**Background**

A lunar lander's engineering team needs a small four-wheeled lunar rover. It leaves the lander, drives off by radio and looks around in stereo. These are ground models, for launch tests, a vacuum chamber and a sand yard. The team needs three a year.

**Goals**

- Drive 500 m at 10 cm/s. Turn on the spot in dry sand, climb a 15 degree slope, and stay parked there with the power off.
- Keep all four wheels on the ground with any one of them 80 mm higher than the rest. On level ground, leave 100 mm free under the body.
- Run for 4 hours on its own battery at a mean 20 W. With the sun 60 degrees up, sunlight should cover that draw.
- Carry two cameras at least 150 mm apart and 280 mm up. They turn 150 degrees to each side, 50 down and 25 up, and take a further 0.1 kg of payload with them.

**Constraints**

- Mass: 7 kg at most. Stowed size: 650 mm long, 600 wide, 450 high.
- The lander holds the rover from below by four M6 release bolts with 90 degree cones, 228 mm apart across and 336 along. Launch gives 6.5 g, and any one bolt must be able to bear all of it.
- A lander key, 4.8 mm wide and reaching in 3 mm, can lock moving suspension.
- The lander supplies 28 V at up to 1.5 A through a break-away plug. The rover sleeps until it leaves.
- Fine abrasive dust and vacuum reach everything outside.
- A technician must be able to break the battery circuit from outside.
- The maker is a small machining and sheet-metal shop. It makes no dies or moulds for three sets, and its fitters work with hand tools.

---

I start with the loads. The allowance is 7 kg, but I size for 8 kg in case I overrun. Launch is then 8 × 6.5 × 9.81 = 510 N, all on one hold-down. For driving I take the rover's whole weight, 80 N, on one wheel, as when it drops off a rock. These are ground models, so they drive under the earth's gravity.

**Three feet under four wheels**

Four rigid legs would lift a wheel off the sand as soon as one stands on a rock. Two rockers with a differential keep all four down, but they need a second pivot and a linkage across the body. I put a rocker on the left only and fix both right legs to the wall. The body then stands on three points: two right wheels and the left pivot. The price is pitch. With a right wheel 80 mm up on a 424 mm wheelbase, the body tips by asin(80/424) = 10.9 degrees, where a differential would halve that.

The rocker travels 20 degrees front up and 15 rear up. The smaller figure allows 424 × sin 15 = 110 mm between its wheels. At that end the rear fitting passes about 8 mm under the solar panel, so I stop it there with a 5 mm pin in an arc slot. The lander's key enters notches under the pivot's housing and shaft.

The rocker is an 18 mm tube with a 1.5 mm wall. At the clamp's edge 80 N gives 80 × 199 / 296 = 54 MPa, easy for 6061, which yields at about 275. The pivot runs in two 6802 bearings, 20 mm between centres, with the wheel's middle 82 mm outboard of the outer one. With both left wheels down, that bearing sees 80 × 102 / 20 = 408 N, at most about half its static rating. If one of them takes it all at the end of travel, the stop pin adds 80 × 212 / 17 = 1,000 N. With the rear wheel that makes over 1,400 N, past the bearing's rating, so the stop must move further out or the bearing must grow. Then such drops are to be tested.

Steered wheels would need four more motors and pivots, and mass is already tight. I steer by skidding, and this sets the drive torque. With 20 N on each wheel and a friction of one, a spot turn needs 20 × 212/222 × 0.075 = 1.4 N m. The 15 degree slope needs only 0.39, before the sand's drag.

**Through the limb to the wheel**

Each wheel has its own 22 mm brushless motor with a 370:1 gearhead. At the driver's current limit it gives 15 mN m × 370 × 0.49 = 2.7 N m, of which I allow 0.2 for the seals. I rate the wheel at 1.6 N m, with 2.4 at peak. At 10 cm/s the wheel turns at 76 degrees a second and the motor at 4,700 rpm.

The motor lies in a fixed housing whose nose is the wheel's spindle. Two 6806 bearings carry the hub, and the wheel's mid-plane falls between them, so the gearhead's shaft carries no wheel load. It turns a drive plate centred on the hub. Inner and outer spacers are faced to one length, and a nut and a clamp ring tighten on them, so no stack of lengths sets the end play. Dust must pass a labyrinth with 0.5 mm gaps, a felt ring and a PTFE lip.

The wheel is 150 mm across and 92 wide, with 15 grousers 10 mm high. Sunk to their full height, two or three are always in the sand. A single grouser 1.2 mm thick that takes the whole peak pull of 32 N sees about 15 MPa. Twelve wheels a year don't justify a pressed rim, and riveted grousers add joints to loosen, so I turn and mill each wheel from a 7075 billet.

The legs are milled 7075 with a 13 mm bore for the cable. The cable runs on through the tube or fixed arm and enters the body through the pivot or mount. Its plug is 10 by 4 by 4 mm, so it can be drawn through the whole way.

**A folded box that hangs from its floor**

A body milled from solid would go mostly to chips. I fold the shell from 1 mm 5052, weld in four corners, and bond it to a frame of two 6061 spars, two bulkheads and two end bars. At spars and bulkheads the bond line is 0.15 mm.

The floor is different: the lander pulls on it, and nearly all the electronics sit on it. I mill it from 6061 plate with a 1 mm floor, 1.5 mm ribs and solid corners 7 mm thick for titanium bolt seats. Twelve M3 screws join it to the frame. The nearest is 24 mm from a seat, and even if it took all 510 N it would see about 100 MPa. The screws' posts pass through a silicone band and bear on the frame, so the band is always squeezed from 7 to 6 mm.

The solar panel lies almost flat on top, 324 by 416 mm. Two 0.3 mm skins on 3 mm of foam are some 90 times as stiff in bending as one 0.6 mm sheet, leaving out shear in the foam. The cells give 30 W in full sun, so 30 × sin 60 = 26 W at the brief's angle. The battery holds 25.2 V × 3.4 Ah = 86 Wh. It has a heater, and a charger that works only from 0 to 45 °C.

**Turning the head without a slip ring**

The head needs 300 degrees of pan, not endless turning. I give it 170 each way and put the four cables in a coil of three to four turns under the neck. Half a turn draws the coil in by only about an eighth. A slip ring would add sliding contacts to every camera line.

Both axes use a 16 mm motor with a 256:1 gearhead and a spur pair: 24 to 72 teeth for pan, 24 to 56 for tilt. Tilt is rated at 0.25 N m. Its two face seals take about 2 × 12 N × 0.1 × 0.03 m = 0.07, and the payload, on the strap that ties the two camera pods, takes 0.06 with its centre 60 mm from the axis. Pan is rated at 0.3 N m; its lip seal takes less than the 0.2 I allow for a wheel's seal and felt, and the payload on a slope adds at most 0.03.

**Making, building, opening**

With no dies or moulds, most pieces are turned, milled or laser-cut. Pockets get corners that a cutter can leave. Bearing seats and their threads are cut in one chucking. The battery cradle, cable anchor and panel standoffs are sintered PA12. Motors, bearings, seals, encoders, cells and radio are bought. The fitters' hand tools are enough: keys, spanners, a hand press and a soldering iron.

The shell and frame come first, then neck, legs, rocker, panel and head. The loaded tray closes the body, and the wheels follow. For service, twelve screws lower the tray on 150 mm cable loops. A blade lifts the cap off each leg to reach the motor plug.

An arming plug under the nose cuts the battery off from heater, computer, motors and charger. It has four poles, as the charge lead passes through it on a second pair of contacts; if that lead joined ahead of the plug, the cells could still charge the battery with the plug out. A loop in the umbilical keeps the 5 V supply off until the rover leaves.

**Where it stands against the brief**

- Speed and 500 m: met, as 12 W at 12 mN m lets the motor turn at 9,500 rpm; the distance takes 1.4 hours.
- Spot turn and slope: torque is met, at 1.6 N m rated and 2.4 peak against 1.4. Grip in sand is to be tested.
- Parking: to be tested. There is no brake; gear friction must hold about 1 mN m at each motor.
- One wheel 80 mm up: met, with 110 mm at the shorter end of travel.
- Clearance: met, 123 mm under the arming plug. The leg bosses beside the wheels are only 46 mm up.
- Four hours: not shown. The label gives 4.3, but cold or aged cells could miss it. I must work out their usable charge, and fit a bigger pack if it falls short.
- Sunlight: to be tested. The cells give 26 W before charger losses, but the head's shadow falls on some of them. A flat panel also does poorly in low sun.
- Cameras: met, 180 mm apart and over 320 mm up at full down-tilt; 170 degrees each way, 60 down, 30 up.
- Payload: torque is met, as tilt needs about 0.13 of its 0.25 N m for seals and payload. The payload has no seat of its own, only the two M2 screws on the strap; a bracket and longer screws must still be drawn.
- Size: met, 574 by 536 by 389 mm.
- Mass: missed. I estimate 7.7 kg before cables, about 8 with them. Before release about 1 kg must come off, spread over all the metal pieces and the bought parts except the battery, at the cost of milling time and stiffness. I have yet to work out how far each piece can be thinned under its load, and which lighter parts can be bought; the drawing still has them all at their full weight. If the cut falls short, can the lander carry 8 kg?
- Launch: the seats match the bolts' cones and spacing. The screws are met in direct pull, at about 100 MPa where stainless yields at 210 or more. The tray's bending between seats and screws, and the bolts' preload, have to be worked out before release. Vibration is to be tested, as I haven't counted the frame's own give.
- Lander key and sleep: met, as the 4.8 mm key enters 5 mm notches 3 mm deep, and the loop holds the 5 V supply off.
- Umbilical: not shown. The charger's 40 W takes 40 / 28 = 1.43 A before losses, so its input must be limited to 1.5 A.
- Outside disconnect: met, as the plug breaks both the supply and the charge lead; the pack charges only with the plug in. Two screws lock the plug, so it is no quick stop. The computer's watchdog cuts the motors.
- Dust and vacuum: to be tested. Without blankets or a radiator this model could not stand a lunar noon.

design.py (build123d, millimetres) builds the pieces and their assembly, and ends with product, the parts list, where each made piece names the folder of its shop programs. Its other words: bodies: what moves as one, the first standing still; joins: how the copies of a body hold; joints: a tree, each at 0 in the pose drawn; stops: copies that meet at the end of a range; couples: gears, screws, belts and cables; rolls: how it runs on the floor; cables: drawn only; order: each copy with the way it comes from, and how far; show: about six seconds of the product at work; along: threaded on before the wire is fixed; yearly: how many are made in a year; spec: the ratings, loads, sizes and flows of such a product; drives: what moves each axis; tools: tool points with their payload; tolerances: datums, sizes and fits that matter, by piece. Part 1 of 4:

FILE: design.py
"""Four-wheeled lunar micro rover: a rocker on its left, two fixed legs on its right, and a stereo head that pans and tilts. The nose points to -y."""
import math
from functools import cache

from build123d import *


# ---- Fits and standard parts
FIT = 0.04  # off a pilot or slip-fit shaft
BOND = 0.08  # off a bonded shaft
BOND_LINE = 0.15  # epoxy between the frame and the folded shell, on each side
SLIDE = 0.01  # off a journal, so that the nut can push the inner ring along it
PRESS = 0.04  # on a thin pressed spigot
PIN_PRESS = 0.02  # the undersize reamer for a pressed dowel
SEAL_LIP, SEAL_GRIP = 0.6, 0.3  # a lip seal's wall, and how far it is spread and squeezed on diameter
LEAD = 0.4  # lead-in chamfer
GAP = 0.5  # labyrinth gap
EDGE_BREAK, SHEET_BREAK, FOIL_BREAK = 0.4, 0.25, 0.1  # on the tray's rim and notches, on the shell's lower edge, and on both faces of a panel skin
FINE = 0.75  # pitch of the ring nuts
PITCH = {2: 0.4, 2.5: 0.45, 3: 0.5, 4: 0.7, 6: 1.0}
CLEAR = {2: 2.4, 2.5: 2.9, 3: 3.4, 4: 4.5}
CAP_HEAD = {2: 3.8, 2.5: 4.5, 3: 5.5, 4: 7}
BUTTON_HEAD = {2.5: (4.7, 1.4), 3: (5.7, 1.65)}
SUNK_HEAD = 2.24  # times the thread, ISO 10642
DOWEL = 3
BIG_ID, BIG_OD, BIG_W = 30, 42, 7  # bearing 6806
BIG_SHOULDER, BIG_LIP, BIG_SPACER = 33, 39, 10
BIG_SEAL_OD, BIG_SEAL_W = 41, 4
BIG_STACK = 2 * BIG_W + BIG_SPACER
SMALL_ID, SMALL_OD, SMALL_W = 15, 24, 5  # bearing 6802
SMALL_SHOULDER, SMALL_LIP, SMALL_SPACER = 17.5, 22, 15
SMALL_SEAL_W, SMALL_LIP_W = 3, 1.5
SMALL_STACK = 2 * SMALL_W + SMALL_SPACER
BIG_JOURNAL, SMALL_JOURNAL = BIG_ID - SLIDE, SMALL_ID - SLIDE
WAVE, WASHER, NUT_W = 1, 1, 4  # fitted height of the tilt's wave spring; ring nuts and their washers
RING_THREAD, RING_CORE, RING_NOSE, RING_L, RING_SLOT = 43, 42.2, 1.5, 5, (3, 1.5)  # the threaded ring that clamps a pair of 6806 by their outer rings
BIG_NUT_OD, SMALL_NUT_OD, NOSE_NUT_OD = 36, 21, 24
RING_W, RING_HUB, READ_GAP = 4, 4, 0.5  # magnetic encoder rings
READER, READER_HOLES = (10, 17, 7), [(7.5, -6), (7.5, 6)]

# ---- Stance
AXLE_Y, AXLE_Z = 212, 75
ARM_X, ARM_Z = 164, 185  # line of the rocker tube and of the fixed arms
MOUNT_Y = 144
ROCKER_RANGE = (-20, 15)  # front wheel up, and rear wheel up toward the panel
PAN, TILT = 22, 11
PAN_LIMIT, TILT_DOWN, TILT_UP = 170, 60, 30

# ---- Body: half sizes of the octagon, and heights over the shell's lower edge
NOSE_X, SIDE_X, SIDE_Y, NOSE_Y, DECK_Y = 77, 141, 167, 241, 137
SHELL_Z, SHOULDER, DECK = 151, 55, 103
DECK_Z = SHELL_Z + DECK
SKIN = 1  # sheet, and its bend radius
SEAM, END_SEAM = 0.38 * SKIN, 2 * SKIN / 3  # the sheets meet at their inner edges, which leaves a vee for the weld
BAND_H, BAND_FREE, BAND_BULGE, BAND_W, BAND_LOBE, BAND_HOLE = 6, 7, 0.2, 5, 7, 5.6  # the band is squeezed from its free height, and bulges out flush
TRAY_Z, TRAY_H, TRAY_TAPER = SHELL_Z - BAND_H, 13, 30
TRAY_FLOOR, TRAY_RIM, TRAY_CORNER = 1, 5, 4.2
TRAY_STEPS = [(6.5, -9), (8.2, TRAY_FLOOR - TRAY_H)]  # inset and floor: the pockets follow the taper in two steps
RIB_TOP, RIB_W, BOSS_TOP, BOSS_D = -6, 1.5, -2, 6
RIBS_X, RIBS_Y, PACK_RIBS_Y = (-48, 48), (-197, -148, -88, -30, 30, 88), (148, 197)  # the last two stop short of the battery
SEAM_INSET, SEAM_SEAT, SEAM_BORE, SEAM_LUG, SEAM_POST = 6, -5, 6, 10, 5.5
SIDE_SCREWS_Y, END_SCREWS_X = (-156, -59, 59, 156), (-64, 64)
SEAM_SCREWS = [(s * (SIDE_X - SEAM_INSET), y) for s in (-1, 1) for y in SIDE_SCREWS_Y] + [(x, s * (NOSE_Y - SEAM_INSET)) for s in (-1, 1) for x in END_SCREWS_X]
KEY_X, KEY_DEPTH, KEY_HOLE = 40, 5, 3.2  # two dowels off the middle let the tray close one way only
KEY_PINS = [(KEY_X, s * (NOSE_Y - SEAM_INSET)) for s in (-1, 1)]
LABEL, LABEL_DOWN = (131, 31, 0.5), 48  # name plate, and its middle down the front slope
EYE_X, EYE_Z = 47, 178  # nose fittings
EYE_FLANGE, EYE_PROUD, EYE_THREAD, EYE_LENGTH, EYE_BORE, EYE_FLOOR = 23, 1.5, 18, 10, 12, 2.5
ANTENNA, ANTENNA_HOLES, ANTENNA_Z = (60, 36, 5), [(-22, 0), (22, 0)], 182  # on the tail
FRONT_ANTENNA, FRONT_ANTENNA_HOLE = (24, 4), 26  # behind the name plate

# ---- Frame inside the shell
SPAR_L, SPAR_H, SPAR_T, LUG_T, LUG_H, LUG_W = 330, 53, 3, 8, 9, 10
SPAR_WINDOW, SPAR_WINDOW_Y, SPAR_LEAD = (64, 34), 88, 1
WALL = SKIN + BOND_LINE  # from the shell's outside to the frame
BULKHEAD_Y, BULKHEAD_T, CHORD, TIE_Z, KNEE_X, POST_W = 45, 5, 6, 45, 85, 12
BULKHEAD_SCREWS_Z, SLOPE_SCREW_DOWN = (7, 45), 6
END_BAR_L = 146
INSIDE_CORNER = 3.2

# ---- What the tray carries
PCB = 1.6
DRIVER, DRIVER_HOLES = (46, 68), (38, 60)
DRIVERS = [(s * 90, y) for s in (-1, 1) for y in (-118, 0, 118)]
DRIVER_PLUGS = {"bus in": (0, 28.5), "bus out": (0, -28.5), "motor": (18, 0)}
POWER, POWER_HOLES, POWER_Y = (76, 66), (68, 58), 59
POWER_PLUGS = {"battery": (-14, 26), "charger": (-1, 26), "arming": (13, 26), "computer": (-10, -27.5), "right bus": (-32.5, 0), "left bus": (32.5, 0), "heater": (24, 26), "stow": (10, -28.5)}
COMPUTER, COMPUTER_HOLES, COMPUTER_Y = (85, 56, 14), (58, 49), -172.5
MODULE, MODULE_HOLES = (30, 40, 11), [(0, -16), (0, 16)]
CHARGER_AT, RADIO_AT, IMU_AT = (48, -59), (-48, -118), (-48, -59)
BATTERY, BATTERY_Y = (70, 129, 21), 162.5
BATTERY_PAD, PAD_SQUEEZE, PAD_FRAME = 10, 3, 12  # foam: free height, what the cradle takes of it, width
PACK_FOOT = TRAY_FLOOR - TRAY_H + BATTERY_PAD - PAD_SQUEEZE
HEATER, HEATER_Y, THERMOSTAT, PACK_LEADS = (46, 86, 0.3), 9, (16, 10, 4), (-6, -41)
CRADLE_WALL, CRADLE_RIM, CRADLE_EARS, EAR_T = 2, 8, (96, 95), 3
HOLD_DOWN_SPREAD, SOCKET_PAD = (228, 336), 28  # one seat beside each end of each spar, in a solid corner of the tray
SOCKET_D, SOCKET_FLANGE, SOCKET_CONE, SOCKET_PILOT, SOCKET_L, SOCKET_TOP = 18, (22, 1), 14, 5.5, 12, (10, 16.5)
ARMING_AT, ARMING_D, ARMING_L, ARMING_NUT = (66, -211), 12, 14, (14, 2)
ARMING_PLAN, ARMING_FLANGE, ARMING_PLUG, ARMING_SEAT, ARMING_SCREWS = (22, 13), 3.5, 5, 3, [(-8, 0), (8, 0)]
UMBILICAL_AT, UMBILICAL_FLANGE = (-66, -211), (15, 1.5)
VENT_AT, VENT_HOLE, VENT = (0, -59), 4, (12, 0.4)
WRAP_R, WRAP_PITCH, WRAP_TURNS, WRAP_TOP, WRAP_LANE = 11, 13, 4, 200, 3.5  # the coil of the head's four cables under the neck
ANCHOR_AT, ANCHOR, ANCHOR_SLOT, ANCHOR_EARS = (-WRAP_R, -117), (11, 7, 20), 3, 22

# ---- Solar panel
PANEL_W, PANEL_L, PANEL_FRONT, PANEL_Z, PANEL_FALL = 324, 416, -146, 270, 1.5
PANEL_SKIN, PANEL_CORE, NOTCH_W = 0.3, 3, 80
CELL, CELL_PITCH, CELL_CROP, CELL_ROWS, CELLS_LEFT_OUT = (51.6, 26.4, 0.3), (53, 27.3), 4, 15, 4
STANDOFF, STANDOFF_X, STANDOFFS_Y = (14, 26), 66, (-26, 115)
SOLAR_LEAD, GROMMET_HOLE = (26.5, 0), 6
SOLAR_LEAD_D, GROMMET_BORE = 3.2, 3  # the round lead spreads the grommet, which seals the deck and grips it

# ---- Wheel drive: stations along the axle, outward from the arm line
LEG_BOSS, LEG_BORE, LEG_IN, LEG_OUT, LEG_WEB = 58, 54, -35, 10, 4
STEM_IN, STEM_OUT, STEM_W, STEM_EDGE, LEG_BLEND, GUSSET = -17, 3, 22, 4, 17, 10
LEG_TOP, LEG_LEDGE, LEG_WAY, LEG_WAY_AT = 98, 5, 13, -6.5
LEG_CAP_T, CAP_SEAM = 1.5, (56.4, 0.5)
PRY_NOTCH, PRY_ANGLES = (6, 1.2), (140, 220)  # under the boss
LEG_BUSH_L, BUSH_BORE = 6, 3
MOTOR_SOCKET, MOTOR_PLUG, MOTOR_PINS = (12, 6, 4), (10, 4, 4), (3, 2)  # the plug passes every way from body to leg
HOUSING_AT, HOUSING_D, HOUSING_MOUTH, HOUSING_WALL, HOUSING_CIRCLE = 8.5, 53, 44, 1.5, 48.5
HOUSING_BODY, HOUSING_STEP, LABYRINTH_D = 32.5, 2.9, 43
HOUSING_LAND, SPINDLE_BORE, MOTOR_GUIDE = 8.5, 27, 3  # the spindle is hollow round the motor, and closes in on it at its floor
FELT, FELT_GAP, HUB_LIP_W, SPINDLE_WALL = 1.25, 1.1, 2, 3  # the felt is squeezed into its gap
HOUSING_SEAT = HOUSING_BODY + HOUSING_STEP + FELT_GAP + BIG_SEAL_W + HUB_LIP_W
HOUSING_L = HOUSING_SEAT + BIG_STACK + WASHER + NUT_W + 1
HUB_AT = HOUSING_AT + HOUSING_SEAT
MOTOR_AT = HOUSING_AT + HOUSING_L - SPINDLE_WALL
WHEEL_MOTOR = dict(d=22, length=74, pilot=14, circle=19, screws=3, shaft=6, flat=0.6, reach=16)
HUB_D, HUB_L, HUB_FLANGE, HUB_FLANGE_T, HUB_CIRCLE = 47, BIG_STACK + RING_L, 70, 4.5, 64
HUB_POCKET, HUB_POCKET_R, HUB_POCKET_SPAN = (8, 3.5), 29.5, 30  # arcs between the flange's screws, under the wheel's web
WHEEL_AT, WHEEL_W, WHEEL_D, CROWN, RIM = 58, 92, 150, 2.5, 1
GROUSERS, GROUSER_H, GROUSER_T, GROUSER_ROOT = 15, 10, 1.2, 2
WEB_AT, WEB_T, SPOKES, SPOKE_W, WINDOW_CORNER = 64, 4, 3, 10, 4.5
WINDOW_D = 122  # leaves a low rib inside the rim
DRUM_L, DRUM_WALL, DRUM_BOSS = 15.5, 1.2, 6.4
PLATE_AT, PLATE_T, PLATE_BOSS, PLATE_BOSS_L = WEB_AT + WEB_T + DRUM_L, 2.5, 13, 7
PLATE_COLLAR, PLATE_COLLAR_L = 50, 7  # centres the drive plate on the hub
PLATE_HOLE, PLATE_HOLE_CIRCLE = 12, 30  # lightening holes under the hub cap
CAP_D, CAP_L, CAP_ROUND, CAP_WALL, CAP_FLANGE, CAP_FLANGE_T = 58, 18, 8, 1, 73, 2

# ---- Arms, mounts and rocker
TUBE_D, TUBE_BORE, TUBE_END = 18, 15, 12  # the tube ends 12 short of the axle
FITTING_D, FITTING_REACH, FITTING_BASE, FITTING_BASE_T, FITTING_ROOM = 21, 36, 36, 3, 15
FITTING_DROP = ARM_Z - AXLE_Z - LEG_TOP
FITTING_SCREWS, FITTING_SLOT = (27, 14), (18, 8)
PIN_D, PIN_L, PIN_AT, PORT_AT, PORT_SEAT = 2.5, 32, 32, -4, 10
MOUNT_D, MOUNT_L, MOUNT_ROUND, MOUNT_FOOT, MOUNT_GROOVE = 43, 38, 14, 5, (39, 2)
MOUNT_SPIGOT, MOUNT_WAY, MOUNT_CIRCLE, MOUNT_DOWEL_AT = 12, 8, 30, 8.5
MOUNT_FACE, MOUNT_DEPTH, COLLAR_D = 16.5, 13, 22.5
MOUNT_POCKET, MOUNT_POCKET_AT, MOUNT_POCKET_FLOOR = (6, 7), (15.5, 19), 4
MOUNT_HOLLOW, MOUNT_HOLLOW_DEPTH, MOUNT_RIB, MOUNT_CORNER = (16, 36), 10, 6, 2.2  # pockets in the foot, between the screws
ARM_OUT = ARM_X - SIDE_X
PIVOT_FLANGE, PIVOT_FLANGE_T, PIVOT_BARREL, PIVOT_CIRCLE, PIVOT_WAY = 45, 6, 32, 38, 9
PIVOT_SEAT = PIVOT_FLANGE_T - SMALL_SEAL_W - SMALL_LIP_W
PIVOT_BACK = PIVOT_SEAT - SMALL_STACK
PIVOT_END = PIVOT_BACK + 0.4  # the housing ends short, so that the retainer clamps the outer rings
PIVOT_RING_AT, PIVOT_RING = PIVOT_BACK - WASHER - NUT_W - GAP - RING_W, (13, 22)
RETAINER_T, RETAINER_CIRCLE = 3, 28
STOP_PIN, STOP_R, STOP_PLAY, STOP_DEPTH = 5, 17, 0.5, 5
LOCK_W, LOCK_DEPTH, LOCK_END = 5, 3, 10  # notches under pivot housing and shaft: the lander's key stands in both and locks the rocker for launch
CLAMP_W, CLAMP_EAR, CLAMP_SCREWS, CLAMP_DISC, CLAMP_CAP = 26, 13, 31, 7, 12.5

# ---- Neck: heights over the deck
NECK_Y, NECK_D, NECK_H, NECK_FOOT, NECK_FOOT_T, NECK_CIRCLE = -97, 53, 29, 72, 3.5, 64
NECK_SPIGOT, NECK_SEAT, NECK_DOWEL, NECK_DOWEL_DEPTH = 48, 23, (0, 31), 2.5
SPANNER_HOLE, SPANNER_Z, SPANNER_ANGLES = (2, 4), 21.5, (-62, 58, 178)  # blind, so that no dust passes the seal
NECK_END = NECK_SEAT - BIG_STACK - RING_L
PAN_STOP_R, PAN_STOP_DEPTH, COLLAR_TOP, COLLAR_LINE = 23.5, 2.5, 40.5, 32
POST_SOCKET, POST_SOCKET_L, POST_SCREW_Z, POST_SCREW_SEAT = 45, 12, 7.5, 24.7
POST_SCREW_ANGLES, POST_WAY, POST_SCREWS_X = (-25, 90, 205), 16, (-14, 14)  # the screws meet one way only
SPINDLE_WAY, SPINDLE_ROOM, SPINDLE_FLOOR = 22, 38, 34
HEAD_SOCKET_L, HEAD_SOCKET_FLANGE, HEAD_PLUG, HEAD_PLUG_IN = 8, (26, 1.5), (16, 12), 5
MODULE_OF_GEARS, BACKLASH, PINION_TEETH, PAN_TEETH, TILT_TEETH = 0.5, 0.06, 24, 72, 56
GEAR_FACE, GEAR_HUB, PINION_FACE, PINION_HUB, FLAT = 5, 5.5, 6, 5, 0.5
PAN_CENTRES, TILT_CENTRES = (MODULE_OF_GEARS * (n + PINION_TEETH) / 2 for n in (PAN_TEETH, TILT_TEETH))
PAN_GEAR_BORE, PAN_GEAR_TOP, PAN_RING = 28, NECK_END - 2 * GAP, (25, 30)
PAN_GEAR_AT = PAN_GEAR_TOP - GEAR_FACE - GEAR_HUB
CUP_FLOOR, CUP_FLOOR_T, CUP_FLANGE_T, CUP_D, CUP_POCKET = -18.5, 3, 7, 43, 18
CUP_STEP = NECK_END - GAP  # clear of the neck's spigot, so that the screws clamp the deck
PAN_RING_AT = CUP_FLOOR - CUP_FLOOR_T - READER[2]
HEAD_MOTOR = dict(d=16, length=52, pilot=6, circle=12, screws=2, shaft=3, flat=0.3, reach=15)

# ---- Head: stations along the tilt axis from its middle
HEAD_Z, HEAD_D, HEAD_BORE, HEAD_HALF, HEAD_WALL = 346, 64, 58, 45, 6.5
POST_AXIS = HEAD_Z - DECK_Z - COLLAR_TOP
HEAD_RELIEF, HEAD_RELIEF_SPAN = 61, (18, 37)  # the wall is thinned on both sides of the post's screws
HEAD_INSIDE, END_PLATE_D, END_SCREW_ANGLES = HEAD_HALF - HEAD_WALL, 59.5, (0, -90)
TILT_SHAFT_HALF, TILT_TUBE, TILT_WAY, TILT_WINDOW, TILT_RING = 67, 18, 11, (32, 2), (SMALL_ID, 24)
TILT_STOP_R, TILT_READER_ANGLE = 20, 225
CONE_AT, CONE_SKIRT, CONE_L, CONE_TIP, CONE_ROOM, CONE_DEPTH = HEAD_HALF + GAP, 5.5, 30, 38, 54.4, 11.7
TILT_SEAL, TILT_SEAL_SEAT = (56.5, 61.5), 2  # a face seal in each cone's rim runs on the head tube's end
TILT_LIP, TILT_LIP_ROOT, TILT_SQUEEZE = 0.25, 0.35, 0.3  # its lip's wall, the lip's root behind the rim, and how far the tube bends the lip back
CONE_SET_AT, CONE_SET_SEAT, CONE_SCREWS, CONE_PIN_DEPTH = 15.2, 14, (-15, 15), 8.5
CONE_SPOT, CONE_SPOT_SEAT = 5, 25  # a flat under the cone, on which the set screw's drill starts square
POD_X, POD_D, POD_L, POD_BORE, POD_FLOOR, POD_FLAT = 90, 52, 52, 42, 2.5, 24
WINDOW, WINDOW_T, HOOD_T, WINDOW_SUNK = 45, 1.5, 4, 0.5
CAMERA, CAMERA_LENS, CAMERA_HOLES = (22, 22, 29), (10, 15), [(0, -8), (0, 8)]
STRAP_T, STRAP_W, STRAP_TOP, STRAP_KNEE, STRAP_FOOT, STRAP_END = 2, 24, 40, 52, 84, 98
STRAP_SCREWS, PAD, PAD_SCREWS = (184, 13), (18, 24, 4), [(0, -6), (0, 6)]

STANDING = (Align.CENTER, Align.CENTER, Align.MIN)
HANGING = (Align.CENTER, Align.CENTER, Align.MAX)


# ---- Sketches and features that several pieces share
def polar(r, angle):
    return r * math.cos(math.radians(angle)), r * math.sin(math.radians(angle))


def circle_of(d, count, start=0):
    return [polar(d / 2, start + 360 * k / count) for k in range(count)]


def corners_of(w, h, x=0, y=0):
    return [(x + i * w / 2, y + j * h / 2) for i in (-1, 1) for j in (-1, 1)]


def radial(angle, r, z):
    """A place on a round face about Z, looking outward."""
    return Plane((*polar(r, angle), z), x_dir=(0, 0, 1), z_dir=(*polar(1, angle), 0)).location


def underside(z):
    """The plane at z, looking down."""
    return Plane((0, 0, z), x_dir=(1, 0, 0), z_dir=(0, 0, -1))


def section(*corners):
    """Half section of a turned piece. A corner is (diameter, z), (diameter, z, chamfer) or (diameter, z, 0, radius)."""
    with BuildSketch(Plane.XZ) as sketch:
        Polygon(*[(d / 2, z) for d, z, *_ in corners], align=None)
        for d, z, *edge in corners:
            corner = sketch.vertices().sort_by_distance((d / 2, z))[0]
            if len(edge) == 1:
                chamfer(corner, edge[0])
            elif edge:
                fillet(corner, edge[1])
    return sketch.sketch


def ring_section(inner, outer, width, edge=0.2):
    return section((inner, 0, edge), (outer, 0, edge), (outer, width, edge), (inner, width, edge))


def shifted(points, by):
    """The line through the points, moved to its right."""
    points = [Vector(p) for p in points]
    rights = [(b - a).normalized().cross(Vector(0, 0, 1)) for a, b in zip(points, points[1:])]
    return [p + (m + n) * (by / (1 + m.dot(n))) for p, m, n in zip(points, rights[:1] + rights, rights + rights[-1:])]


def bent_strip(plane, points, t):
    """Section of sheet that is bent at a radius of its thickness: one face runs through the points, the other lies to their right."""
    face, back = [Vector(p) for p in points], shifted(points, t)
    with BuildSketch(plane) as sketch:
        Polygon(*face, *back[::-1], align=None)
        for k in range(1, len(face) - 1):
            turns_right = (face[k] - face[k - 1]).cross(face[k + 1] - face[k]).Z < 0
            fillet(sketch.vertices().sort_by_distance(face[k])[0], 2 * t if turns_right else t)
            fillet(sketch.vertices().sort_by_distance(back[k])[0], t if turns_right else 2 * t)
    return sketch.sketch


def octagon(inset=0):
    """The body's plan, drawn in by inset."""
    quarter = [(p.X, p.Y) for p in shifted([(0, NOSE_Y), (NOSE_X, NOSE_Y), (SIDE_X, SIDE_Y), (SIDE_X, 0)], inset)[1:3]]
    half = quarter[::-1] + [(-x, y) for x, y in quarter]
    return half + [(-x, -y) for x, y in half]


def cutter_rounded(sketch, r):
    """Each face of the sketch with the corners that a cutter of radius r leaves in it."""
    return [Face(face.outer_wire().offset_2d(-r).offset_2d(r)) for face in sketch.faces()]


def stop_slot(z, r, pin, start, end):
    """An arc slot in which a pin travels from the angle start to the angle end."""
    spare = math.degrees(STOP_PLAY / r)
    with BuildSketch(Plane.XY.offset(z)) as sketch:
        SlotArc(Edge.make_circle(r, start_angle=start + spare, end_angle=end - spare), pin + 2 * STOP_PLAY)
    return sketch.sketch


def gear_outline(z, teeth):
    """Involute teeth of 20 degrees; one points along +X."""
    pitch = MODULE_OF_GEARS * teeth / 2
    base, root, tip = pitch * math.cos(math.radians(20)), pitch - 1.25 * MODULE_OF_GEARS, pitch + MODULE_OF_GEARS

    def half_tooth(r):
        involute = [math.tan(a) - a for a in (math.radians(20), math.acos(min(base / r, 1)))]
        return 90 / teeth + math.degrees(involute[0] - involute[1] - BACKLASH / (2 * pitch))

    with BuildSketch(Plane.XY.offset(z)) as sketch:
        with BuildLine(mode=Mode.PRIVATE) as tooth:
            rising, falling = ([polar(r, side * half_tooth(r)) for r in (root, pitch, tip)] for side in (-1, 1))
            ThreePointArc(*rising)
            Line(rising[2], falling[2])
            ThreePointArc(*falling[::-1])
            Line(falling[0], polar(root, 360 / teeth - half_tooth(root)))
        make_face([edge.rotate(Axis.Z, 360 * k / teeth) for k in range(teeth) for edge in tooth.edges()])
    return sketch.sketch


def hole(d, depth):
    Cylinder(d / 2, depth, align=HANGING, mode=Mode.SUBTRACT)


def tapped(d, depth):
    """A blind thread, with its tap drill three pitches deeper."""
    hole(d, depth)
    hole(d - PITCH[d], depth + 3 * PITCH[d])


def countersunk(d, depth):
    hole(CLEAR[d], depth)
    Cone(0, SUNK_HEAD * d / 2, SUNK_HEAD * d / 2, align=HANGING, mode=Mode.SUBTRACT)


def lead_in(d):
    Cone(d / 2, d / 2 + LEAD, LEAD, align=HANGING, mode=Mode.SUBTRACT)


def ring_mouth(face, toward, bore):
    """Corners of the clamp ring's thread, from the bearing's face outward; toward is 1 or -1 along Z."""
    wide = RING_THREAD + LEAD
    return [(BIG_OD, face), (bore, face + toward * GAP), (bore, face + toward * (RING_L - (wide - bore) / 2)), (wide, face + toward * RING_L)]


def motor_holes(motor):
    return circle_of(motor["circle"], motor["screws"], 90)


def reader_holes(ring, angle):
    """Where an encoder's read head is screwed on, beside its ring."""
    return [(Rot(0, 0, angle) * Pos(ring[1] / 2 + READ_GAP + x, y)).position for x, y in READER_HOLES]


# ---- Body
SIDE_PROFILE = [(-SIDE_X, 0), (-SIDE_X, SHOULDER), (-NOSE_X, DECK), (NOSE_X, DECK), (SIDE_X, SHOULDER), (SIDE_X, 0)]
END_PROFILE = [(-NOSE_Y, 0), (-NOSE_Y, SHOULDER), (-DECK_Y, DECK), (DECK_Y, DECK), (NOSE_Y, SHOULDER), (NOSE_Y, 0)]
SIDE_SLOPE = math.degrees(math.atan2(DECK - SHOULDER, SIDE_X - NOSE_X))
END_SLOPE = math.degrees(math.atan2(DECK - SHOULDER, NOSE_Y - DECK_Y))
ARM_H = ARM_Z - SHELL_Z
MOUNT_SCREWS, NECK_SCREWS = circle_of(MOUNT_CIRCLE, 4, 45), circle_of(NECK_CIRCLE, 6)
PIVOT_ANGLES = (45, 135, 225, 305)  # one is out of step, so that the stop's slot goes on one way only
PIVOT_SCREWS = [polar(PIVOT_CIRCLE / 2, a) for a in PIVOT_ANGLES]
LABEL_ON_SHELL = Pos(0, -DECK_Y, DECK) * Rot(END_SLOPE, 0, 0) * Pos(0, -LABEL_DOWN)
STANDOFF_SPOTS = [(s * STANDOFF_X, y) for y in STANDOFFS_Y for s in (-1, 1)]


def on_side(s, y):
    """On a side wall at the height of the arms: Z looks outward and X up."""
    return Plane((s * SIDE_X, y, ARM_H), x_dir=(0, 0, 1), z_dir=(s, 0, 0)).location


def on_end(s, x, z):
    """On the nose (-1) or the tail (1): Z looks outward."""
    return Plane((x, s * NOSE_Y, z - SHELL_Z), x_dir=(1, 0, 0), z_dir=(0, s, 0)).location


def on_slope(s, y):
    """The screw that holds a side slope to a bulkhead."""
    return Pos(s * NOSE_X, y, DECK) * Rot(0, s * SIDE_SLOPE, 0) * Pos(s * SLOPE_SCREW_DOWN, 0)


def shell_holes():
    """Diameter and places of the holes in the shell. Those in the side walls leave 1 all round for the folding: the spars locate mounts and pivot, whose flanges cover them."""
    mounts = [on_side(-1, y) for y in (-MOUNT_Y, MOUNT_Y)]
    return [
        (NECK_SPIGOT + 0.3, [Pos(0, NECK_Y, DECK)]),
        (CLEAR[3], [Pos(x, NECK_Y + y, DECK) for x, y in NECK_SCREWS + [NECK_DOWEL]] + [Pos(x, y, DECK) for x, y in STANDOFF_SPOTS]),
        (GROMMET_HOLE, [Pos(*SOLAR_LEAD, DECK), on_end(1, 0, ANTENNA_Z)]),
        (2 * MOUNT_DOWEL_AT + DOWEL + 2, mounts),
        (3 + 2, [at * Pos(p) for at in mounts for p in MOUNT_SCREWS]),
        (PIVOT_BARREL + 2, [on_side(1, 0)]),
        (2.5 + 2, [on_side(1, 0) * Pos(polar(r, a)) for a in PIVOT_ANGLES for r in (PIVOT_CIRCLE / 2, PIVOT_BARREL / 2 + 1)]),
        (CLEAR[2.5], [on_end(1, 0, ANTENNA_Z) * Pos(p) for p in ANTENNA_HOLES]),
        (FRONT_ANTENNA_HOLE, [LABEL_ON_SHELL]),
        (CLEAR[2.5] + 0.3, [on_slope(s, y) for s in (-1, 1) for y in (-BULKHEAD_Y, BULKHEAD_Y)]),
        (EYE_THREAD + 0.3, [on_end(-1, x, EYE_Z) for x in (-EYE_X, EYE_X)]),
    ]


def facet_edge(a, b, facet, inside, back=0):
    """The plane square to a facet through its edge a-b; it looks toward the point inside, and lies back from the edge."""
    across = (b - a).cross(facet).normalized()
    across *= math.copysign(1, across.dot(inside - a))
    return Plane(a + across * back, z_dir=across)


def make_shell():
    """Deck, four slopes and four walls, folded from one blank; the folds are round."""
    with BuildPart() as shell:
        extrude(bent_strip(Plane.XZ, SIDE_PROFILE, SKIN), SIDE_Y - SEAM, both=True)
        split(bisect_by=Plane.YZ)
        for s in (-1, 1):
            top, foot = Vector(NOSE_X, s * DECK_Y, DECK), Vector(SIDE_X, s * SIDE_Y, SHOULDER)
            split(bisect_by=facet_edge(top, foot, Vector(DECK - SHOULDER, 0, SIDE_X - NOSE_X), Vector(SIDE_X, 0, SHOULDER), SEAM))
        mirror(about=Plane.YZ)
        extrude(bent_strip(Plane.YZ, END_PROFILE, SKIN), NOSE_X - END_SEAM, both=True)
        chamfer(shell.edges().group_by(Axis.Z)[0], SHEET_BREAK)
        for d, places in shell_holes():
            with Locations(*places):
                hole(d, 2 * SKIN)
    return shell.part


CORNER_A, CORNER_B, CORNER_APEX = Vector(NOSE_X, -NOSE_Y, SHOULDER), Vector(SIDE_X, -SIDE_Y, SHOULDER), Vector(NOSE_X, -DECK_Y, DECK)
CORNER_W = (CORNER_B - CORNER_A).length
CORNER_PLANE = Plane((CORNER_A.X, CORNER_A.Y, 0), x_dir=(NOSE_Y - SIDE_Y, NOSE_X - SIDE_X, 0), z_dir=CORNER_A - CORNER_B)
CORNER_TIP = 1.5  # cut off the apex, for the weld


def make_left_corner():
    """The bevelled wall and the three-sided facet over it: front left, and rear right."""
    apex = CORNER_PLANE.to_local_coords(CORNER_APEX)
    up = Vector(apex.X, DECK - SHOULDER)
    tip = Vector(0, SHOULDER) + up * (1 - CORNER_TIP / up.length)
    facet = (CORNER_B - CORNER_A).cross(CORNER_APEX - CORNER_A)
    with BuildPart() as corner:
        extrude(bent_strip(CORNER_PLANE.offset(-SEAM), [tip, (0, SHOULDER), (0, 0)], SKIN), CORNER_W - 2 * SEAM, dir=(CORNER_B - CORNER_A).normalized())
        split(bisect_by=facet_edge(CORNER_A, CORNER_APEX, facet, CORNER_B))
        split(bisect_by=facet_edge(CORNER_B, CORNER_APEX, facet, CORNER_A))
    return corner.part


def make_right_corner():
    with BuildPart() as corner:
        add(make_left_corner())
        mirror(about=Plane.YZ, mode=Mode.REPLACE)
    return corner.part


SPAR_PIVOT_SCREWS = [(along, ARM_H + up) for up, along in PIVOT_SCREWS]
SPAR_DOWELS = [(s * (MOUNT_Y - MOUNT_DOWEL_AT), ARM_H) for s in (-1, 1)]


def make_spar():
    """Lies against a side wall, with X along it and Y up. Both spars have the seats for mounts and pivot."""
    with BuildPart() as spar:
        with BuildSketch():
            Rectangle(SPAR_L, SPAR_H, align=(Align.CENTER, Align.MIN))
            with Locations((-SPAR_WINDOW_Y, ARM_H - 4), (SPAR_WINDOW_Y, ARM_H - 4)):
                RectangleRounded(*SPAR_WINDOW, 8, mode=Mode.SUBTRACT)
        extrude(amount=SPAR_T)
        with BuildSketch():
            with Locations((0, ARM_H)):
                RectangleRounded(PIVOT_CIRCLE - 1, 2 * (SPAR_H - ARM_H), 4)
            with Locations(*[(y, LUG_H / 2) for y in SIDE_SCREWS_Y]):
                Rectangle(LUG_W, LUG_H)
        extrude(amount=LUG_T)
        chamfer(spar.edges().filter_by(Axis.X).group_by(Axis.Z)[0].sort_by(Axis.Y)[-1], SPAR_LEAD)
        with Locations((0, ARM_H, LUG_T)):
            hole(PIVOT_BARREL, LUG_T)
        with Locations(*[(x, y, LUG_T) for x, y in SPAR_PIVOT_SCREWS]):
            hole(2.5, LUG_T)
        with Locations(*[(x, y, SPAR_T) for x, y in SPAR_DOWELS]):
            hole(DOWEL + 0.1, SPAR_T)
        with Locations((-MOUNT_Y, ARM_H, SPAR_T), (MOUNT_Y, ARM_H, SPAR_T)):
            hole(MOUNT_SPIGOT, SPAR_T)
            with Locations(*MOUNT_SCREWS):
                hole(CLEAR[3], SPAR_T)
        with Locations(underside(0)):
            with Locations(*[(y, -z) for y in (-BULKHEAD_Y, BULKHEAD_Y) for z in BULKHEAD_SCREWS_Z]):
                countersunk(2.5, SPAR_T)
            with Locations((0, -ARM_H)):
                lead_in(PIVOT_BARREL)
            with Locations((-MOUNT_Y, -ARM_H), (MOUNT_Y, -ARM_H)):
                lead_in(MOUNT_SPIGOT)
        with Locations(Plane.XZ):
            with Locations(*[(y, SEAM_INSET - WALL) for y in SIDE_SCREWS_Y]):
                hole(3, LUG_H)
    return spar.part


BULKHEAD_X = SIDE_X - WALL - SPAR_T
BULKHEAD_STANDS = Plane.XZ.offset(-BULKHEAD_T / 2).location


def make_bulkhead():
    """An arch with a tie, between the spars and under the deck."""
    def roof(depth):
        _, eave, edge, *_ = shifted(SIDE_PROFILE, depth)
        return lambda x: eave.Y + (edge.Y - eave.Y) * (-x - eave.X) / (edge.X - eave.X), -edge.X, edge.Y

    def both_sides(half):
        return half + [(-x, y) for x, y in half[::-1]]

    (outer, edge_x, top), (_, window_x, window_top) = roof(WALL), roof(WALL + CHORD)
    sill = TIE_Z + CHORD
    window_end = window_x + (window_top - sill) / math.tan(math.radians(SIDE_SLOPE))
    with BuildPart() as bulkhead:
        with BuildSketch() as outline:
            Polygon(*both_sides([(KNEE_X, TIE_Z), (BULKHEAD_X - POST_W, 2 * BULKHEAD_SCREWS_Z[0]), (BULKHEAD_X - POST_W, 0), (BULKHEAD_X, 0), (BULKHEAD_X, outer(BULKHEAD_X)), (edge_x, top)]), align=None)
            fillet([v for v in outline.vertices() if abs(v.X) < BULKHEAD_X - 1 and v.Y > 1], 8)
            with BuildSketch(mode=Mode.SUBTRACT) as windows:
                Polygon(*both_sides([(window_end, sill), (window_x, window_top)]), align=None)
                Rectangle(CHORD, 2 * DECK, mode=Mode.SUBTRACT)
                fillet(windows.vertices(), INSIDE_CORNER + 1)
            with Locations(*[(s * (BULKHEAD_X - POST_W - 6), TIE_Z - 7) for s in (-1, 1)]):
                Circle(7, mode=Mode.SUBTRACT)
        extrude(amount=BULKHEAD_T)
        for s in (-1, 1):
            with Locations(*[Pos(s * BULKHEAD_X, z, BULKHEAD_T / 2) * Rot(0, s * 90, 0) for z in BULKHEAD_SCREWS_Z]):
                tapped(2.5, 6)
            with Locations(BULKHEAD_STANDS.inverse() * on_slope(s, 0) * Pos(0, 0, -WALL)):
                hole(2.5, CHORD + 1)
    return bulkhead.part


def make_end_bar():
    """Bonded inside nose and tail while it is screwed to the tray, whose screws and dowel it takes."""
    with BuildPart() as bar:
        Box(END_BAR_L, LUG_T, LUG_H, align=(Align.CENTER, Align.MIN, Align.MIN))
        with Locations(*[(x, SEAM_INSET - SKIN, LUG_H) for x in END_SCREWS_X]):
            hole(3, LUG_H)
        with Locations((KEY_X, SEAM_INSET - SKIN, LUG_H)):
            hole(KEY_HOLE, LUG_H)
    return bar.part


def band_outline():
    with BuildSketch() as room:
        Polygon(*octagon(BAND_W), align=None)
        with Locations(*SEAM_SCREWS, *KEY_PINS):
            Circle(BAND_LOBE, mode=Mode.SUBTRACT)
    with BuildSketch() as band:
        Polygon(*octagon(BAND_BULGE), align=None)
        add(cutter_rounded(room.sketch, 3), mode=Mode.SUBTRACT)
        with Locations(*SEAM_SCREWS, *KEY_PINS):
            Circle(BAND_HOLE / 2, mode=Mode.SUBTRACT)
    return band.sketch


def make_seam_band():
    """The body's dust gasket, as it is before the shell squeezes it down to the tray's posts."""
    with BuildPart() as band:
        extrude(band_outline(), BAND_FREE)
    return band.part


DRIVER_SCREWS = [p for at in DRIVERS for p in corners_of(*DRIVER_HOLES, *at)]
POWER_SCREWS, COMPUTER_SCREWS = corners_of(*POWER_HOLES, 0, POWER_Y), corners_of(*COMPUTER_HOLES, 0, COMPUTER_Y)
MODULE_SCREWS = [(x + u, y + v) for x, y in (CHARGER_AT, RADIO_AT, IMU_AT) for u, v in MODULE_HOLES]
CRADLE_SCREWS, HOLD_DOWNS = corners_of(*CRADLE_EARS, 0, BATTERY_Y), corners_of(*HOLD_DOWN_SPREAD)
ANCHOR_SCREWS = [(ANCHOR_AT[0] + s * ANCHOR_EARS / 2, ANCHOR_AT[1]) for s in (-1, 1)]
BOARD_SCREWS = DRIVER_SCREWS + POWER_SCREWS + COMPUTER_SCREWS + MODULE_SCREWS
BOSSES = BOARD_SCREWS + CRADLE_SCREWS + ANCHOR_SCREWS


SEAM_NOTCHES = [Pos(x, y, SEAM_SEAT) * Rot(0, 0, math.copysign(90, y) if x in END_SCREWS_X else 180 * (x < 0)) for x, y in SEAM_SCREWS]  # X looks outward


def tray_pockets(inset, z):
    """What lies between the tray's ribs, pads and bosses."""
    with BuildSketch(Plane.XY.offset(z)) as pockets:
        Polygon(*octagon(inset), align=None)
        with Locations(*[(x, 0) for x in RIBS_X]):
            Rectangle(RIB_W, 2 * NOSE_Y, mode=Mode.SUBTRACT)
        with Locations(*[(0, y) for y in RIBS_Y]):
            Rectangle(2 * SIDE_X, RIB_W, mode=Mode.SUBTRACT)
        with Locations(*[(s * (SIDE_X + RIBS_X[1]) / 2, y) for s in (-1, 1) for y in PACK_RIBS_Y]):
            Rectangle(SIDE_X - RIBS_X[1], RIB_W, mode=Mode.SUBTRACT)
        with Locations((0, ANCHOR_AT[1])):
            Rectangle(2 * RIBS_X[1], RIB_W, mode=Mode.SUBTRACT)
        with GridLocations(2 * SIDE_X, HOLD_DOWN_SPREAD[1], 2, 2):
            Rectangle(2 * SIDE_X - HOLD_DOWN_SPREAD[0], HOLD_DOWN_SPREAD[1] - 2 * PACK_RIBS_Y[0], mode=Mode.SUBTRACT)
        with Locations(*HOLD_DOWNS):
            Circle(SOCKET_PAD / 2, mode=Mode.SUBTRACT)
        with Locations(*SEAM_SCREWS, *KEY_PINS):
            Circle(SEAM_LUG / 2 + 0.5, mode=Mode.SUBTRACT)
        with Locations(*BOSSES):
            Circle(BOSS_D / 2 + 0.5, mode=Mode.SUBTRACT)
    return pockets.sketch


def make_tray():
    """The belly, with its rim at z = 0. 
    The screws' seats run out through the taper as notches, so that they leave no feather edge."""
    with BuildSketch(Plane.XY.offset(RIB_TOP)) as room:
        Polygon(*octagon(TRAY_RIM), align=None)
        with Locations(*SEAM_SCREWS, *KEY_PINS):
            Circle(SEAM_LUG / 2, mode=Mode.SUBTRACT)
    with BuildPart() as tray:
        with BuildSketch():
            Polygon(*octagon(), align=None)
        with BuildSketch(Plane.XY.offset(-TRAY_H)):
            Polygon(*octagon(TRAY_H * math.tan(math.radians(TRAY_TAPER))), align=None)
        loft(ruled=True)
        chamfer(tray.edges().group_by(Axis.Z)[-1], EDGE_BREAK)
        with BuildSketch(*SEAM_NOTCHES):
            SlotCenterPoint((SEAM_INSET / 2, 0), (0, 0), SEAM_BORE)
        extrude(amount=-TRAY_H, mode=Mode.SUBTRACT)
        chamfer([edge for edge in tray.edges(Select.NEW) if edge.center().Z < SEAM_SEAT - GAP], EDGE_BREAK)
        extrude(cutter_rounded(room.sketch, TRAY_CORNER), TRAY_H, dir=(0, 0, 1), mode=Mode.SUBTRACT)
        for inset, floor in TRAY_STEPS:
            extrude(cutter_rounded(tray_pockets(inset, floor), TRAY_CORNER), RIB_TOP - floor, dir=(0, 0, 1), mode=Mode.SUBTRACT)
        with Locations(*[(x, y, RIB_TOP) for x, y in BOSSES]):
            Cylinder(BOSS_D / 2, BOSS_TOP - RIB_TOP, align=STANDING)
        with Locations(*SEAM_SCREWS):
            Cylinder(SEAM_POST / 2, BAND_H, align=STANDING)
        with Locations(*[(x, y, BOSS_TOP) for x, y in BOSSES]):
            tapped(2.5, 6)
        with Locations(*HOLD_DOWNS):
            hole(SOCKET_D, TRAY_H)
        with Locations(ARMING_AT, UMBILICAL_AT):
            hole(ARMING_D + 0.2, TRAY_H)
        with Locations(VENT_AT):
            hole(VENT_HOLE, TRAY_H)
        with Locations(*KEY_PINS):
            hole(DOWEL - PIN_PRESS, KEY_DEPTH)
        with Locations(*[(x, y, BAND_H) for x, y in SEAM_SCREWS]):
            hole(CLEAR[3], BAND_H + TRAY_H)
    return tray.part


SOCKET_FLOOR = SOCKET_L + 3 * PITCH[6]


def hold_down_section():
    (flange, t), (top, high), core = SOCKET_FLANGE, SOCKET_TOP, 6 - PITCH[6]
    return section(
        (SOCKET_CONE, -t), (flange, -t, 0.3), (flange, 0), (SOCKET_D - FIT, 0), (SOCKET_D - FIT, SOCKET_L, 0.6), (top, SOCKET_L), (top, high, LEAD), (0, high),
        (0, SOCKET_FLOOR), (core, SOCKET_FLOOR), (core, SOCKET_L), (6, SOCKET_L), (6, (SOCKET_CONE - 6) / 2 - t))


def make_hold_down_socket():
    """An M6 release bolt of the lander draws its 90 degree cone into this seat; the thread is blind, so no dust gets in. z = 0 lies on the belly."""
    with BuildPart() as socket:
        revolve(hold_down_section())
    return socket.part


def make_wrap_anchor():
    """The head's cables leave their coil through its slot, one over the other, and are laced down in it."""
    with BuildPart() as anchor:
        with BuildSketch():
            SlotCenterToCenter(ANCHOR_EARS, ANCHOR[1] + 1)
        extrude(amount=EAR_T)
        Box(*ANCHOR, align=STANDING)
        with Locations((0, 0, EAR_T)):
            Box(ANCHOR_SLOT, 2 * ANCHOR[1], ANCHOR[2], align=STANDING, mode=Mode.SUBTRACT)
            with GridLocations(ANCHOR_EARS, 0, 2, 1):
                hole(CLEAR[2.5] + 0.3, EAR_T)
        with Locations(radial(0, ANCHOR[0], ANCHOR[2] - 3)):
            hole(2.5, 2 * ANCHOR[0])
    return anchor.part


def make_name_plate():
    """Of plastic sheet, as the front antenna looks through it."""
    with BuildPart() as plate:
        with BuildSketch():
            RectangleRounded(*LABEL[:2], 1)
        extrude(amount=LABEL[2])
    return plate.part


def nose_fitting_section():
    return section((EYE_THREAD, -EYE_LENGTH, 0.6), (EYE_THREAD, 0), (EYE_FLANGE, 0), (EYE_FLANGE, EYE_PROUD, 0, 1), (15, EYE_PROUD, LEAD), (14, 1 - EYE_FLOOR), (3, 1 - EYE_FLOOR), (3, -EYE_FLOOR), (EYE_BORE, -EYE_FLOOR), (EYE_BORE, -EYE_LENGTH, LEAD))


def make_nose_fitting():
    with BuildPart() as fitting:
        revolve(nose_fitting_section())
    return fitting.part


def nut_section(thread, outer):
    return section((thread, 0), (outer, 0, 0.3), (outer, NUT_W, 0.3), (thread, NUT_W))


def ring_nut(thread, outer):
    """A fine-thread nut with two flats, for a spanner or a tube key."""
    with BuildPart() as nut:
        revolve(nut_section(thread, outer))
        Box(2 * outer, outer - 2, NUT_W, align=STANDING, mode=Mode.INTERSECT)
    return nut.part


def make_nose_nut():
    return ring_nut(EYE_THREAD, NOSE_NUT_OD)


def make_battery_cradle():
    """An insulating cage that holds the pack down on its pad by a rim, clear of the heater."""
    w, l, height = BATTERY[0] + 0.6, BATTERY[1] + 0.6, PACK_FOOT + BATTERY[2] - BOSS_TOP
    with BuildPart() as cradle:
        with BuildSketch():
            with Locations((0, -CRADLE_EARS[1] / 2), (0, CRADLE_EARS[1] / 2)):
                SlotCenterToCenter(CRADLE_EARS[0], 12)
        extrude(amount=EAR_T)
        with BuildSketch():
            RectangleRounded(w + 2 * CRADLE_WALL, l + 2 * CRADLE_WALL, CRADLE_WALL)
        extrude(amount=height + CRADLE_WALL)
        Box(w, l, height, align=STANDING, mode=Mode.SUBTRACT)
        with BuildSketch(Plane.XY.offset(height)):
            RectangleRounded(w - 2 * CRADLE_RIM, l - 2 * CRADLE_RIM, 5)
        extrude(amount=CRADLE_WALL, mode=Mode.SUBTRACT)
        with Locations(*[(x, y, EAR_T) for x, y in corners_of(*CRADLE_EARS)]):
            hole(CLEAR[2.5] + 0.3, EAR_T)
    return cradle.part


def make_battery_pad():
    """A frame of soft self-adhesive foam on the tray's floor, as it is before the pack squeezes it."""
    with BuildPart() as pad:
        with BuildSketch():
            RectangleRounded(*BATTERY[:2], 3)
            RectangleRounded(BATTERY[0] - 2 * PAD_FRAME, BATTERY[1] - 2 * PAD_FRAME, 3, mode=Mode.SUBTRACT)
        extrude(amount=BATTERY_PAD)
    return pad.part


def bare_board(size, holes):
    with BuildPart() as board:
        with BuildSketch():
            RectangleRounded(*size, 2)
            with Locations(*corners_of(*holes)):
                Circle(1.35, mode=Mode.SUBTRACT)
        extrude(amount=PCB)
    return board.part


def make_driver_board():
    return bare_board(DRIVER, DRIVER_HOLES)


def make_power_board():
    return bare_board(POWER, POWER_HOLES)


# ---- Solar panel: its origin is the middle of its front edge
def panel_layer(thickness):
    with BuildPart() as layer:
        with BuildSketch() as plan:
            Rectangle(PANEL_W, PANEL_L, align=(Align.CENTER, Align.MIN))
            SlotCenterToCenter(2 * (NECK_Y - PANEL_FRONT), NOTCH_W, rotation=90, mode=Mode.SUBTRACT)
            fillet([v for v in plan.vertices() if v.Y < 1 or v.Y > PANEL_L - 1], 1)
            with Locations((SOLAR_LEAD[0], SOLAR_LEAD[1] - PANEL_FRONT)):
                Circle(GROMMET_HOLE / 2, mode=Mode.SUBTRACT)
        extrude(amount=thickness)
    return layer.part


def make_panel_skin():
    with BuildPart() as skin:
        add(panel_layer(PANEL_SKIN))
        chamfer([edge for face in skin.faces().filter_by(Axis.Z) for edge in face.edges()], FOIL_BREAK)
    return skin.part


def make_panel_core():
    return panel_layer(PANEL_CORE)


def standoff(y):
    """A wedge under the panel at y, with the hole for a heat-set insert."""
    height = PANEL_Z - DECK_Z - (y - PANEL_FRONT) * math.tan(math.radians(PANEL_FALL))
    with BuildPart() as block:
        with BuildSketch():
            SlotOverall(STANDOFF[1], STANDOFF[0], rotation=90)
        extrude(amount=height + 1)
        split(bisect_by=Plane(Pos(0, 0, height) * Rot(-PANEL_FALL, 0, 0)), keep=Keep.BOTTOM)
        with Locations(underside(0)):
            hole(4, 7)
    return block.part


def make_front_standoff():
    return standoff(STANDOFFS_Y[0])


def make_rear_standoff():
    return standoff(STANDOFFS_Y[1])


# ---- Leg and wheel drive: Z points outward along the axle, X up
HOUSING_SCREWS, HUB_SCREWS = circle_of(HOUSING_CIRCLE, 6, 30), circle_of(HUB_CIRCLE, 6)
LEG_HEAD = Plane((LEG_TOP, 0, 0), x_dir=(0, 0, 1), z_dir=(1, 0, 0))

def make_leg():
    with BuildPart() as leg:
        with BuildSketch(Plane.XZ) as stem:
            ledge = LEG_TOP - LEG_LEDGE
            Polygon((0, STEM_IN), (LEG_TOP, STEM_IN), (LEG_TOP, FITTING_BASE / 2), (ledge, FITTING_BASE / 2), (ledge, STEM_OUT), (0, STEM_OUT), align=None)
            fillet(stem.vertices().sort_by_distance((ledge, STEM_OUT))[0], GUSSET)
        extrude(amount=STEM_W / 2, both=True)
        fillet([e for e in leg.edges() if abs(e.center().Y) > STEM_W / 2 - 0.1 and 1 < e.center().X < ledge + 0.1], STEM_EDGE)
        with BuildSketch(Plane.XY.rotated((0, 0, 180))):
            Circle(LEG_BOSS / 2)
        extrude(amount=LEG_BOSS, both=True)
        root = [e for e in leg.edges() if all(abs(math.hypot(p.X, p.Y) - LEG_BOSS / 2) < 0.01 and p.X > STEM_W for p in (e @ 0, e @ 0.5, e @ 1))]
        fillet(root, LEG_BLEND)
        split(bisect_by=Plane.XY.offset(LEG_IN))
        with Locations((0, 0, LEG_OUT)):
            Cylinder(LEG_BOSS, LEG_BOSS, align=STANDING, mode=Mode.SUBTRACT)
            hole(HOUSING_D, LEG_OUT - HOUSING_AT)
            lead_in(HOUSING_D)
            hole(HOUSING_MOUTH - 2, LEG_BOSS)
            with Locations(*HOUSING_SCREWS):
                hole(CLEAR[2.5], LEG_OUT)
        with Locations((0, 0, HOUSING_AT - LEG_WEB)):
            hole(LEG_BORE, LEG_BOSS)
        with Locations(underside(LEG_IN)):
            lead_in(LEG_BORE)
            with Locations(*[Rot(0, 0, a) * Pos(LEG_BOSS / 2, 0) for a in PRY_ANGLES]):
                Box(LEG_BOSS / 4, *PRY_NOTCH, align=HANGING, mode=Mode.SUBTRACT)
        with Locations(LEG_HEAD):
            with Locations((LEG_WAY_AT, 0)):
                hole(LEG_WAY, LEG_TOP - STEM_W)
            with Locations(*corners_of(*FITTING_SCREWS)[:2]):
                tapped(3, 6)
            with Locations(*corners_of(*FITTING_SCREWS)[2:]):
                hole(3, 2 * LEG_LEDGE)
            with Locations((FITTING_SCREWS[0] / 2, 0)):
                hole(DOWEL - PIN_PRESS, 2 * LEG_LEDGE)
    return leg.part


def leg_cap_section():
    root, wide = CAP_SEAM
    return section(
        (0, -LEG_CAP_T), (LEG_BOSS, -LEG_CAP_T, 0.5), (LEG_BOSS, -wide), (root, -wide), (root, 0),
        (LEG_BORE + PRESS, 0), (LEG_BORE + PRESS, 5, LEAD), (LEG_BORE - 3, 5), (LEG_BORE - 3, 0), (0, 0))


def make_leg_cap():
    """A blade in the leg's notches lifts it off, for the drive's screws and plug."""
    with BuildPart() as cap:
        revolve(leg_cap_section())
    return cap.part


def drive_housing_section():
    room, step, barrel, guide = HOUSING_D - 2 * HOUSING_WALL, HOUSING_BODY + HOUSING_STEP, WHEEL_MOTOR["d"] + 1, HOUSING_L - SPINDLE_WALL - MOTOR_GUIDE
    return section(
        (HOUSING_D - FIT, 0, LEAD), (HOUSING_D - FIT, HOUSING_BODY, LEAD), (LABYRINTH_D, HOUSING_BODY), (LABYRINTH_D, step, 0.2), (BIG_SHOULDER, step), (BIG_SHOULDER, HOUSING_SEAT, LEAD),
        (BIG_JOURNAL, HOUSING_SEAT), (BIG_JOURNAL, HOUSING_L, 0.6), (WHEEL_MOTOR["pilot"], HOUSING_L), (WHEEL_MOTOR["pilot"], HOUSING_L - SPINDLE_WALL), (barrel, HOUSING_L - SPINDLE_WALL),
        (barrel, guide), (SPINDLE_BORE, guide - (SPINDLE_BORE - barrel) / 2), (SPINDLE_BORE, HOUSING_BODY - 2, LEAD), (room, HOUSING_BODY - 2),
        (room, HOUSING_LAND + (room - HOUSING_MOUTH) / 2), (HOUSING_MOUTH, HOUSING_LAND), (HOUSING_MOUTH, 0, 0.2))


def make_drive_housing():
    """Holds the gearmotor; its nose is the wheel's spindle."""
    with BuildPart() as housing:
        revolve(drive_housing_section())
        with Locations(underside(0)):
            with Locations(*HOUSING_SCREWS):
                tapped(2.5, 5)
        with Locations(*[(x, y, HOUSING_L) for x, y in motor_holes(WHEEL_MOTOR)]):
            hole(CLEAR[2], SPINDLE_WALL)
    return housing.part


def hub_section(mouth=RING_THREAD):
    seal, flange = -HUB_LIP_W - BIG_SEAL_W, WEB_AT - HUB_AT
    skirt = seal - FELT_GAP - HOUSING_STEP + GAP
    return section(
        (HUB_D, skirt, 0.2), (HUB_D, flange - HUB_FLANGE_T), (HUB_FLANGE, flange - HUB_FLANGE_T, LEAD), (HUB_FLANGE, flange, LEAD), (HUB_D - FIT, flange), (HUB_D - FIT, HUB_L, LEAD),
        *ring_mouth(BIG_STACK, 1, mouth)[::-1], (BIG_OD, 0), (BIG_LIP, 0), (BIG_LIP, -HUB_LIP_W), (BIG_SEAL_OD, -HUB_LIP_W), (BIG_SEAL_OD, seal, 0.3), (LABYRINTH_D + 2 * GAP, seal), (LABYRINTH_D + 2 * GAP, skirt, 0.2))


HUB_POCKET_ANGLES = [360 * (k + 0.5) / len(HUB_SCREWS) for k in range(len(HUB_SCREWS))]


def make_hub():
    with BuildPart() as hub:
        revolve(hub_section())
        with BuildSketch(Plane.XY.offset(WEB_AT - HUB_AT)):
            for angle in HUB_POCKET_ANGLES:
                SlotArc(Edge.make_circle(HUB_POCKET_R, start_angle=angle - HUB_POCKET_SPAN / 2, end_angle=angle + HUB_POCKET_SPAN / 2), HUB_POCKET[0])
        extrude(amount=HUB_POCKET[1], dir=(0, 0, -1), mode=Mode.SUBTRACT)
        with Locations(*[(x, y, WEB_AT - HUB_AT) for x, y in HUB_SCREWS]):
            hole(3, HUB_FLANGE_T)
    return hub.part


def bearing_spacer_section():
    return ring_section(BIG_LIP, BIG_OD - 0.1, BIG_SPACER)


def make_bearing_spacer():
    with BuildPart() as spacer:
        revolve(bearing_spacer_section())
    return spacer.part


def inner_spacer_section():
    return ring_section(BIG_ID + 0.1, BIG_SHOULDER, BIG_SPACER)


def make_inner_spacer():
    """Faced to one length with the outer spacer, so that nut and clamp ring are tightened hard and nothing bears on the balls."""
    with BuildPart() as spacer:
        revolve(inner_spacer_section())
    return spacer.part


def clamp_ring_section():
    nose = BIG_OD - 0.2
    return section((BIG_LIP, 0, 0.2), (nose, 0, 0.2), (nose, RING_NOSE), (RING_THREAD, RING_NOSE), (RING_THREAD, RING_L, LEAD), (BIG_LIP, RING_L, 0.2))


def make_clamp_ring():
    """Clamps the outer rings against their shoulder, whatever the lengths in between; two slots take a tube key."""
    with BuildPart() as ring:
        revolve(clamp_ring_section())
        with Locations((0, 0, RING_L)):
            Box(2 * RING_THREAD, *RING_SLOT, align=HANGING, mode=Mode.SUBTRACT)
    return ring.part


def make_ring_nut():
    return ring_nut(BIG_ID, BIG_NUT_OD)


def make_felt_ring():
    with BuildPart() as ring:
        with BuildSketch():
            Circle(LABYRINTH_D / 2)
            Circle(BIG_SHOULDER / 2 + 0.25, mode=Mode.SUBTRACT)
        extrude(amount=FELT)
    return ring.part


def wheel_section(proud=0):
    """Rim and web; the blank stands proud by the grousers' height."""
    crown, half, web = WHEEL_D / 2 - GROUSER_H, WHEEL_W / 2, WEB_AT - WHEEL_AT
    with BuildSketch(Plane.XZ) as sketch:
        with BuildLine():
            outside = ThreePointArc((crown + proud - CROWN, -half), (crown + proud, 0), (crown + proud - CROWN, half))
            inside = ThreePointArc((crown - RIM - CROWN, half), (crown - RIM, 0), (crown - RIM - CROWN, -half))
            Line(outside @ 1, inside @ 0)
            Line(inside @ 1, outside @ 0)
        make_face()
        add(Polygon((HUB_D / 2 + LEAD, web), (crown - RIM / 2, web), (crown - RIM / 2, web + WEB_T), (HUB_D / 2, web + WEB_T), (HUB_D / 2, web + LEAD), align=None, mode=Mode.PRIVATE))
    return sketch.sketch


def make_wheel():
    """A crowned drum with straight grousers, cut from one billet; one grouser points along -X."""
    with BuildSketch() as windows:
        Circle(WINDOW_D / 2)
        Circle(HUB_FLANGE / 2, mode=Mode.SUBTRACT)
        with PolarLocations(WINDOW_D / 2, SPOKES):
            Rectangle(WINDOW_D, SPOKE_W, mode=Mode.SUBTRACT)
        fillet(windows.vertices().filter_by(lambda v: abs(v.Y) > 1), WINDOW_CORNER)
    with BuildSketch(Plane.XZ) as grouser:
        tip, half = WHEEL_D / 2, WHEEL_W / 2
        root = tip - GROUSER_H - RIM / 2
        with BuildLine():
            edge = ThreePointArc((CROWN - tip, -half), (-tip, 0), (CROWN - tip, half))
            foot = ThreePointArc((CROWN - root, half), (-root, 0), (CROWN - root, -half))
            Line(edge @ 1, foot @ 0)
            Line(foot @ 1, edge @ 0)
        make_face()
    with BuildPart() as wheel:
        revolve(wheel_section())
        extrude(windows.sketch, WHEEL_W / 2, mode=Mode.SUBTRACT)
        blade = extrude(grouser.sketch, GROUSER_T / 2, both=True, mode=Mode.PRIVATE)
        with PolarLocations(0, GROUSERS):
            add(blade)
        roots = [e for e in wheel.edges() if e.length > WHEEL_W and abs(math.hypot((e @ 0.5).X, (e @ 0.5).Y) - WHEEL_D / 2 + GROUSER_H) < 0.01 and abs((e @ 0.5).Z) < 1]
        fillet(roots, GROUSER_ROOT)
        with Locations(*[(x, y, WHEEL_W / 2) for x, y in HUB_SCREWS]):
            hole(CLEAR[3], WHEEL_W)
    return wheel.part


DRUM_BORE = HUB_CIRCLE - DRUM_BOSS


def hub_drum_section():
    return section((DRUM_BORE - 1, 0), (HUB_FLANGE, 0, 0.2), (HUB_FLANGE, DRUM_L, 0.2), (DRUM_BORE - 1, DRUM_L))
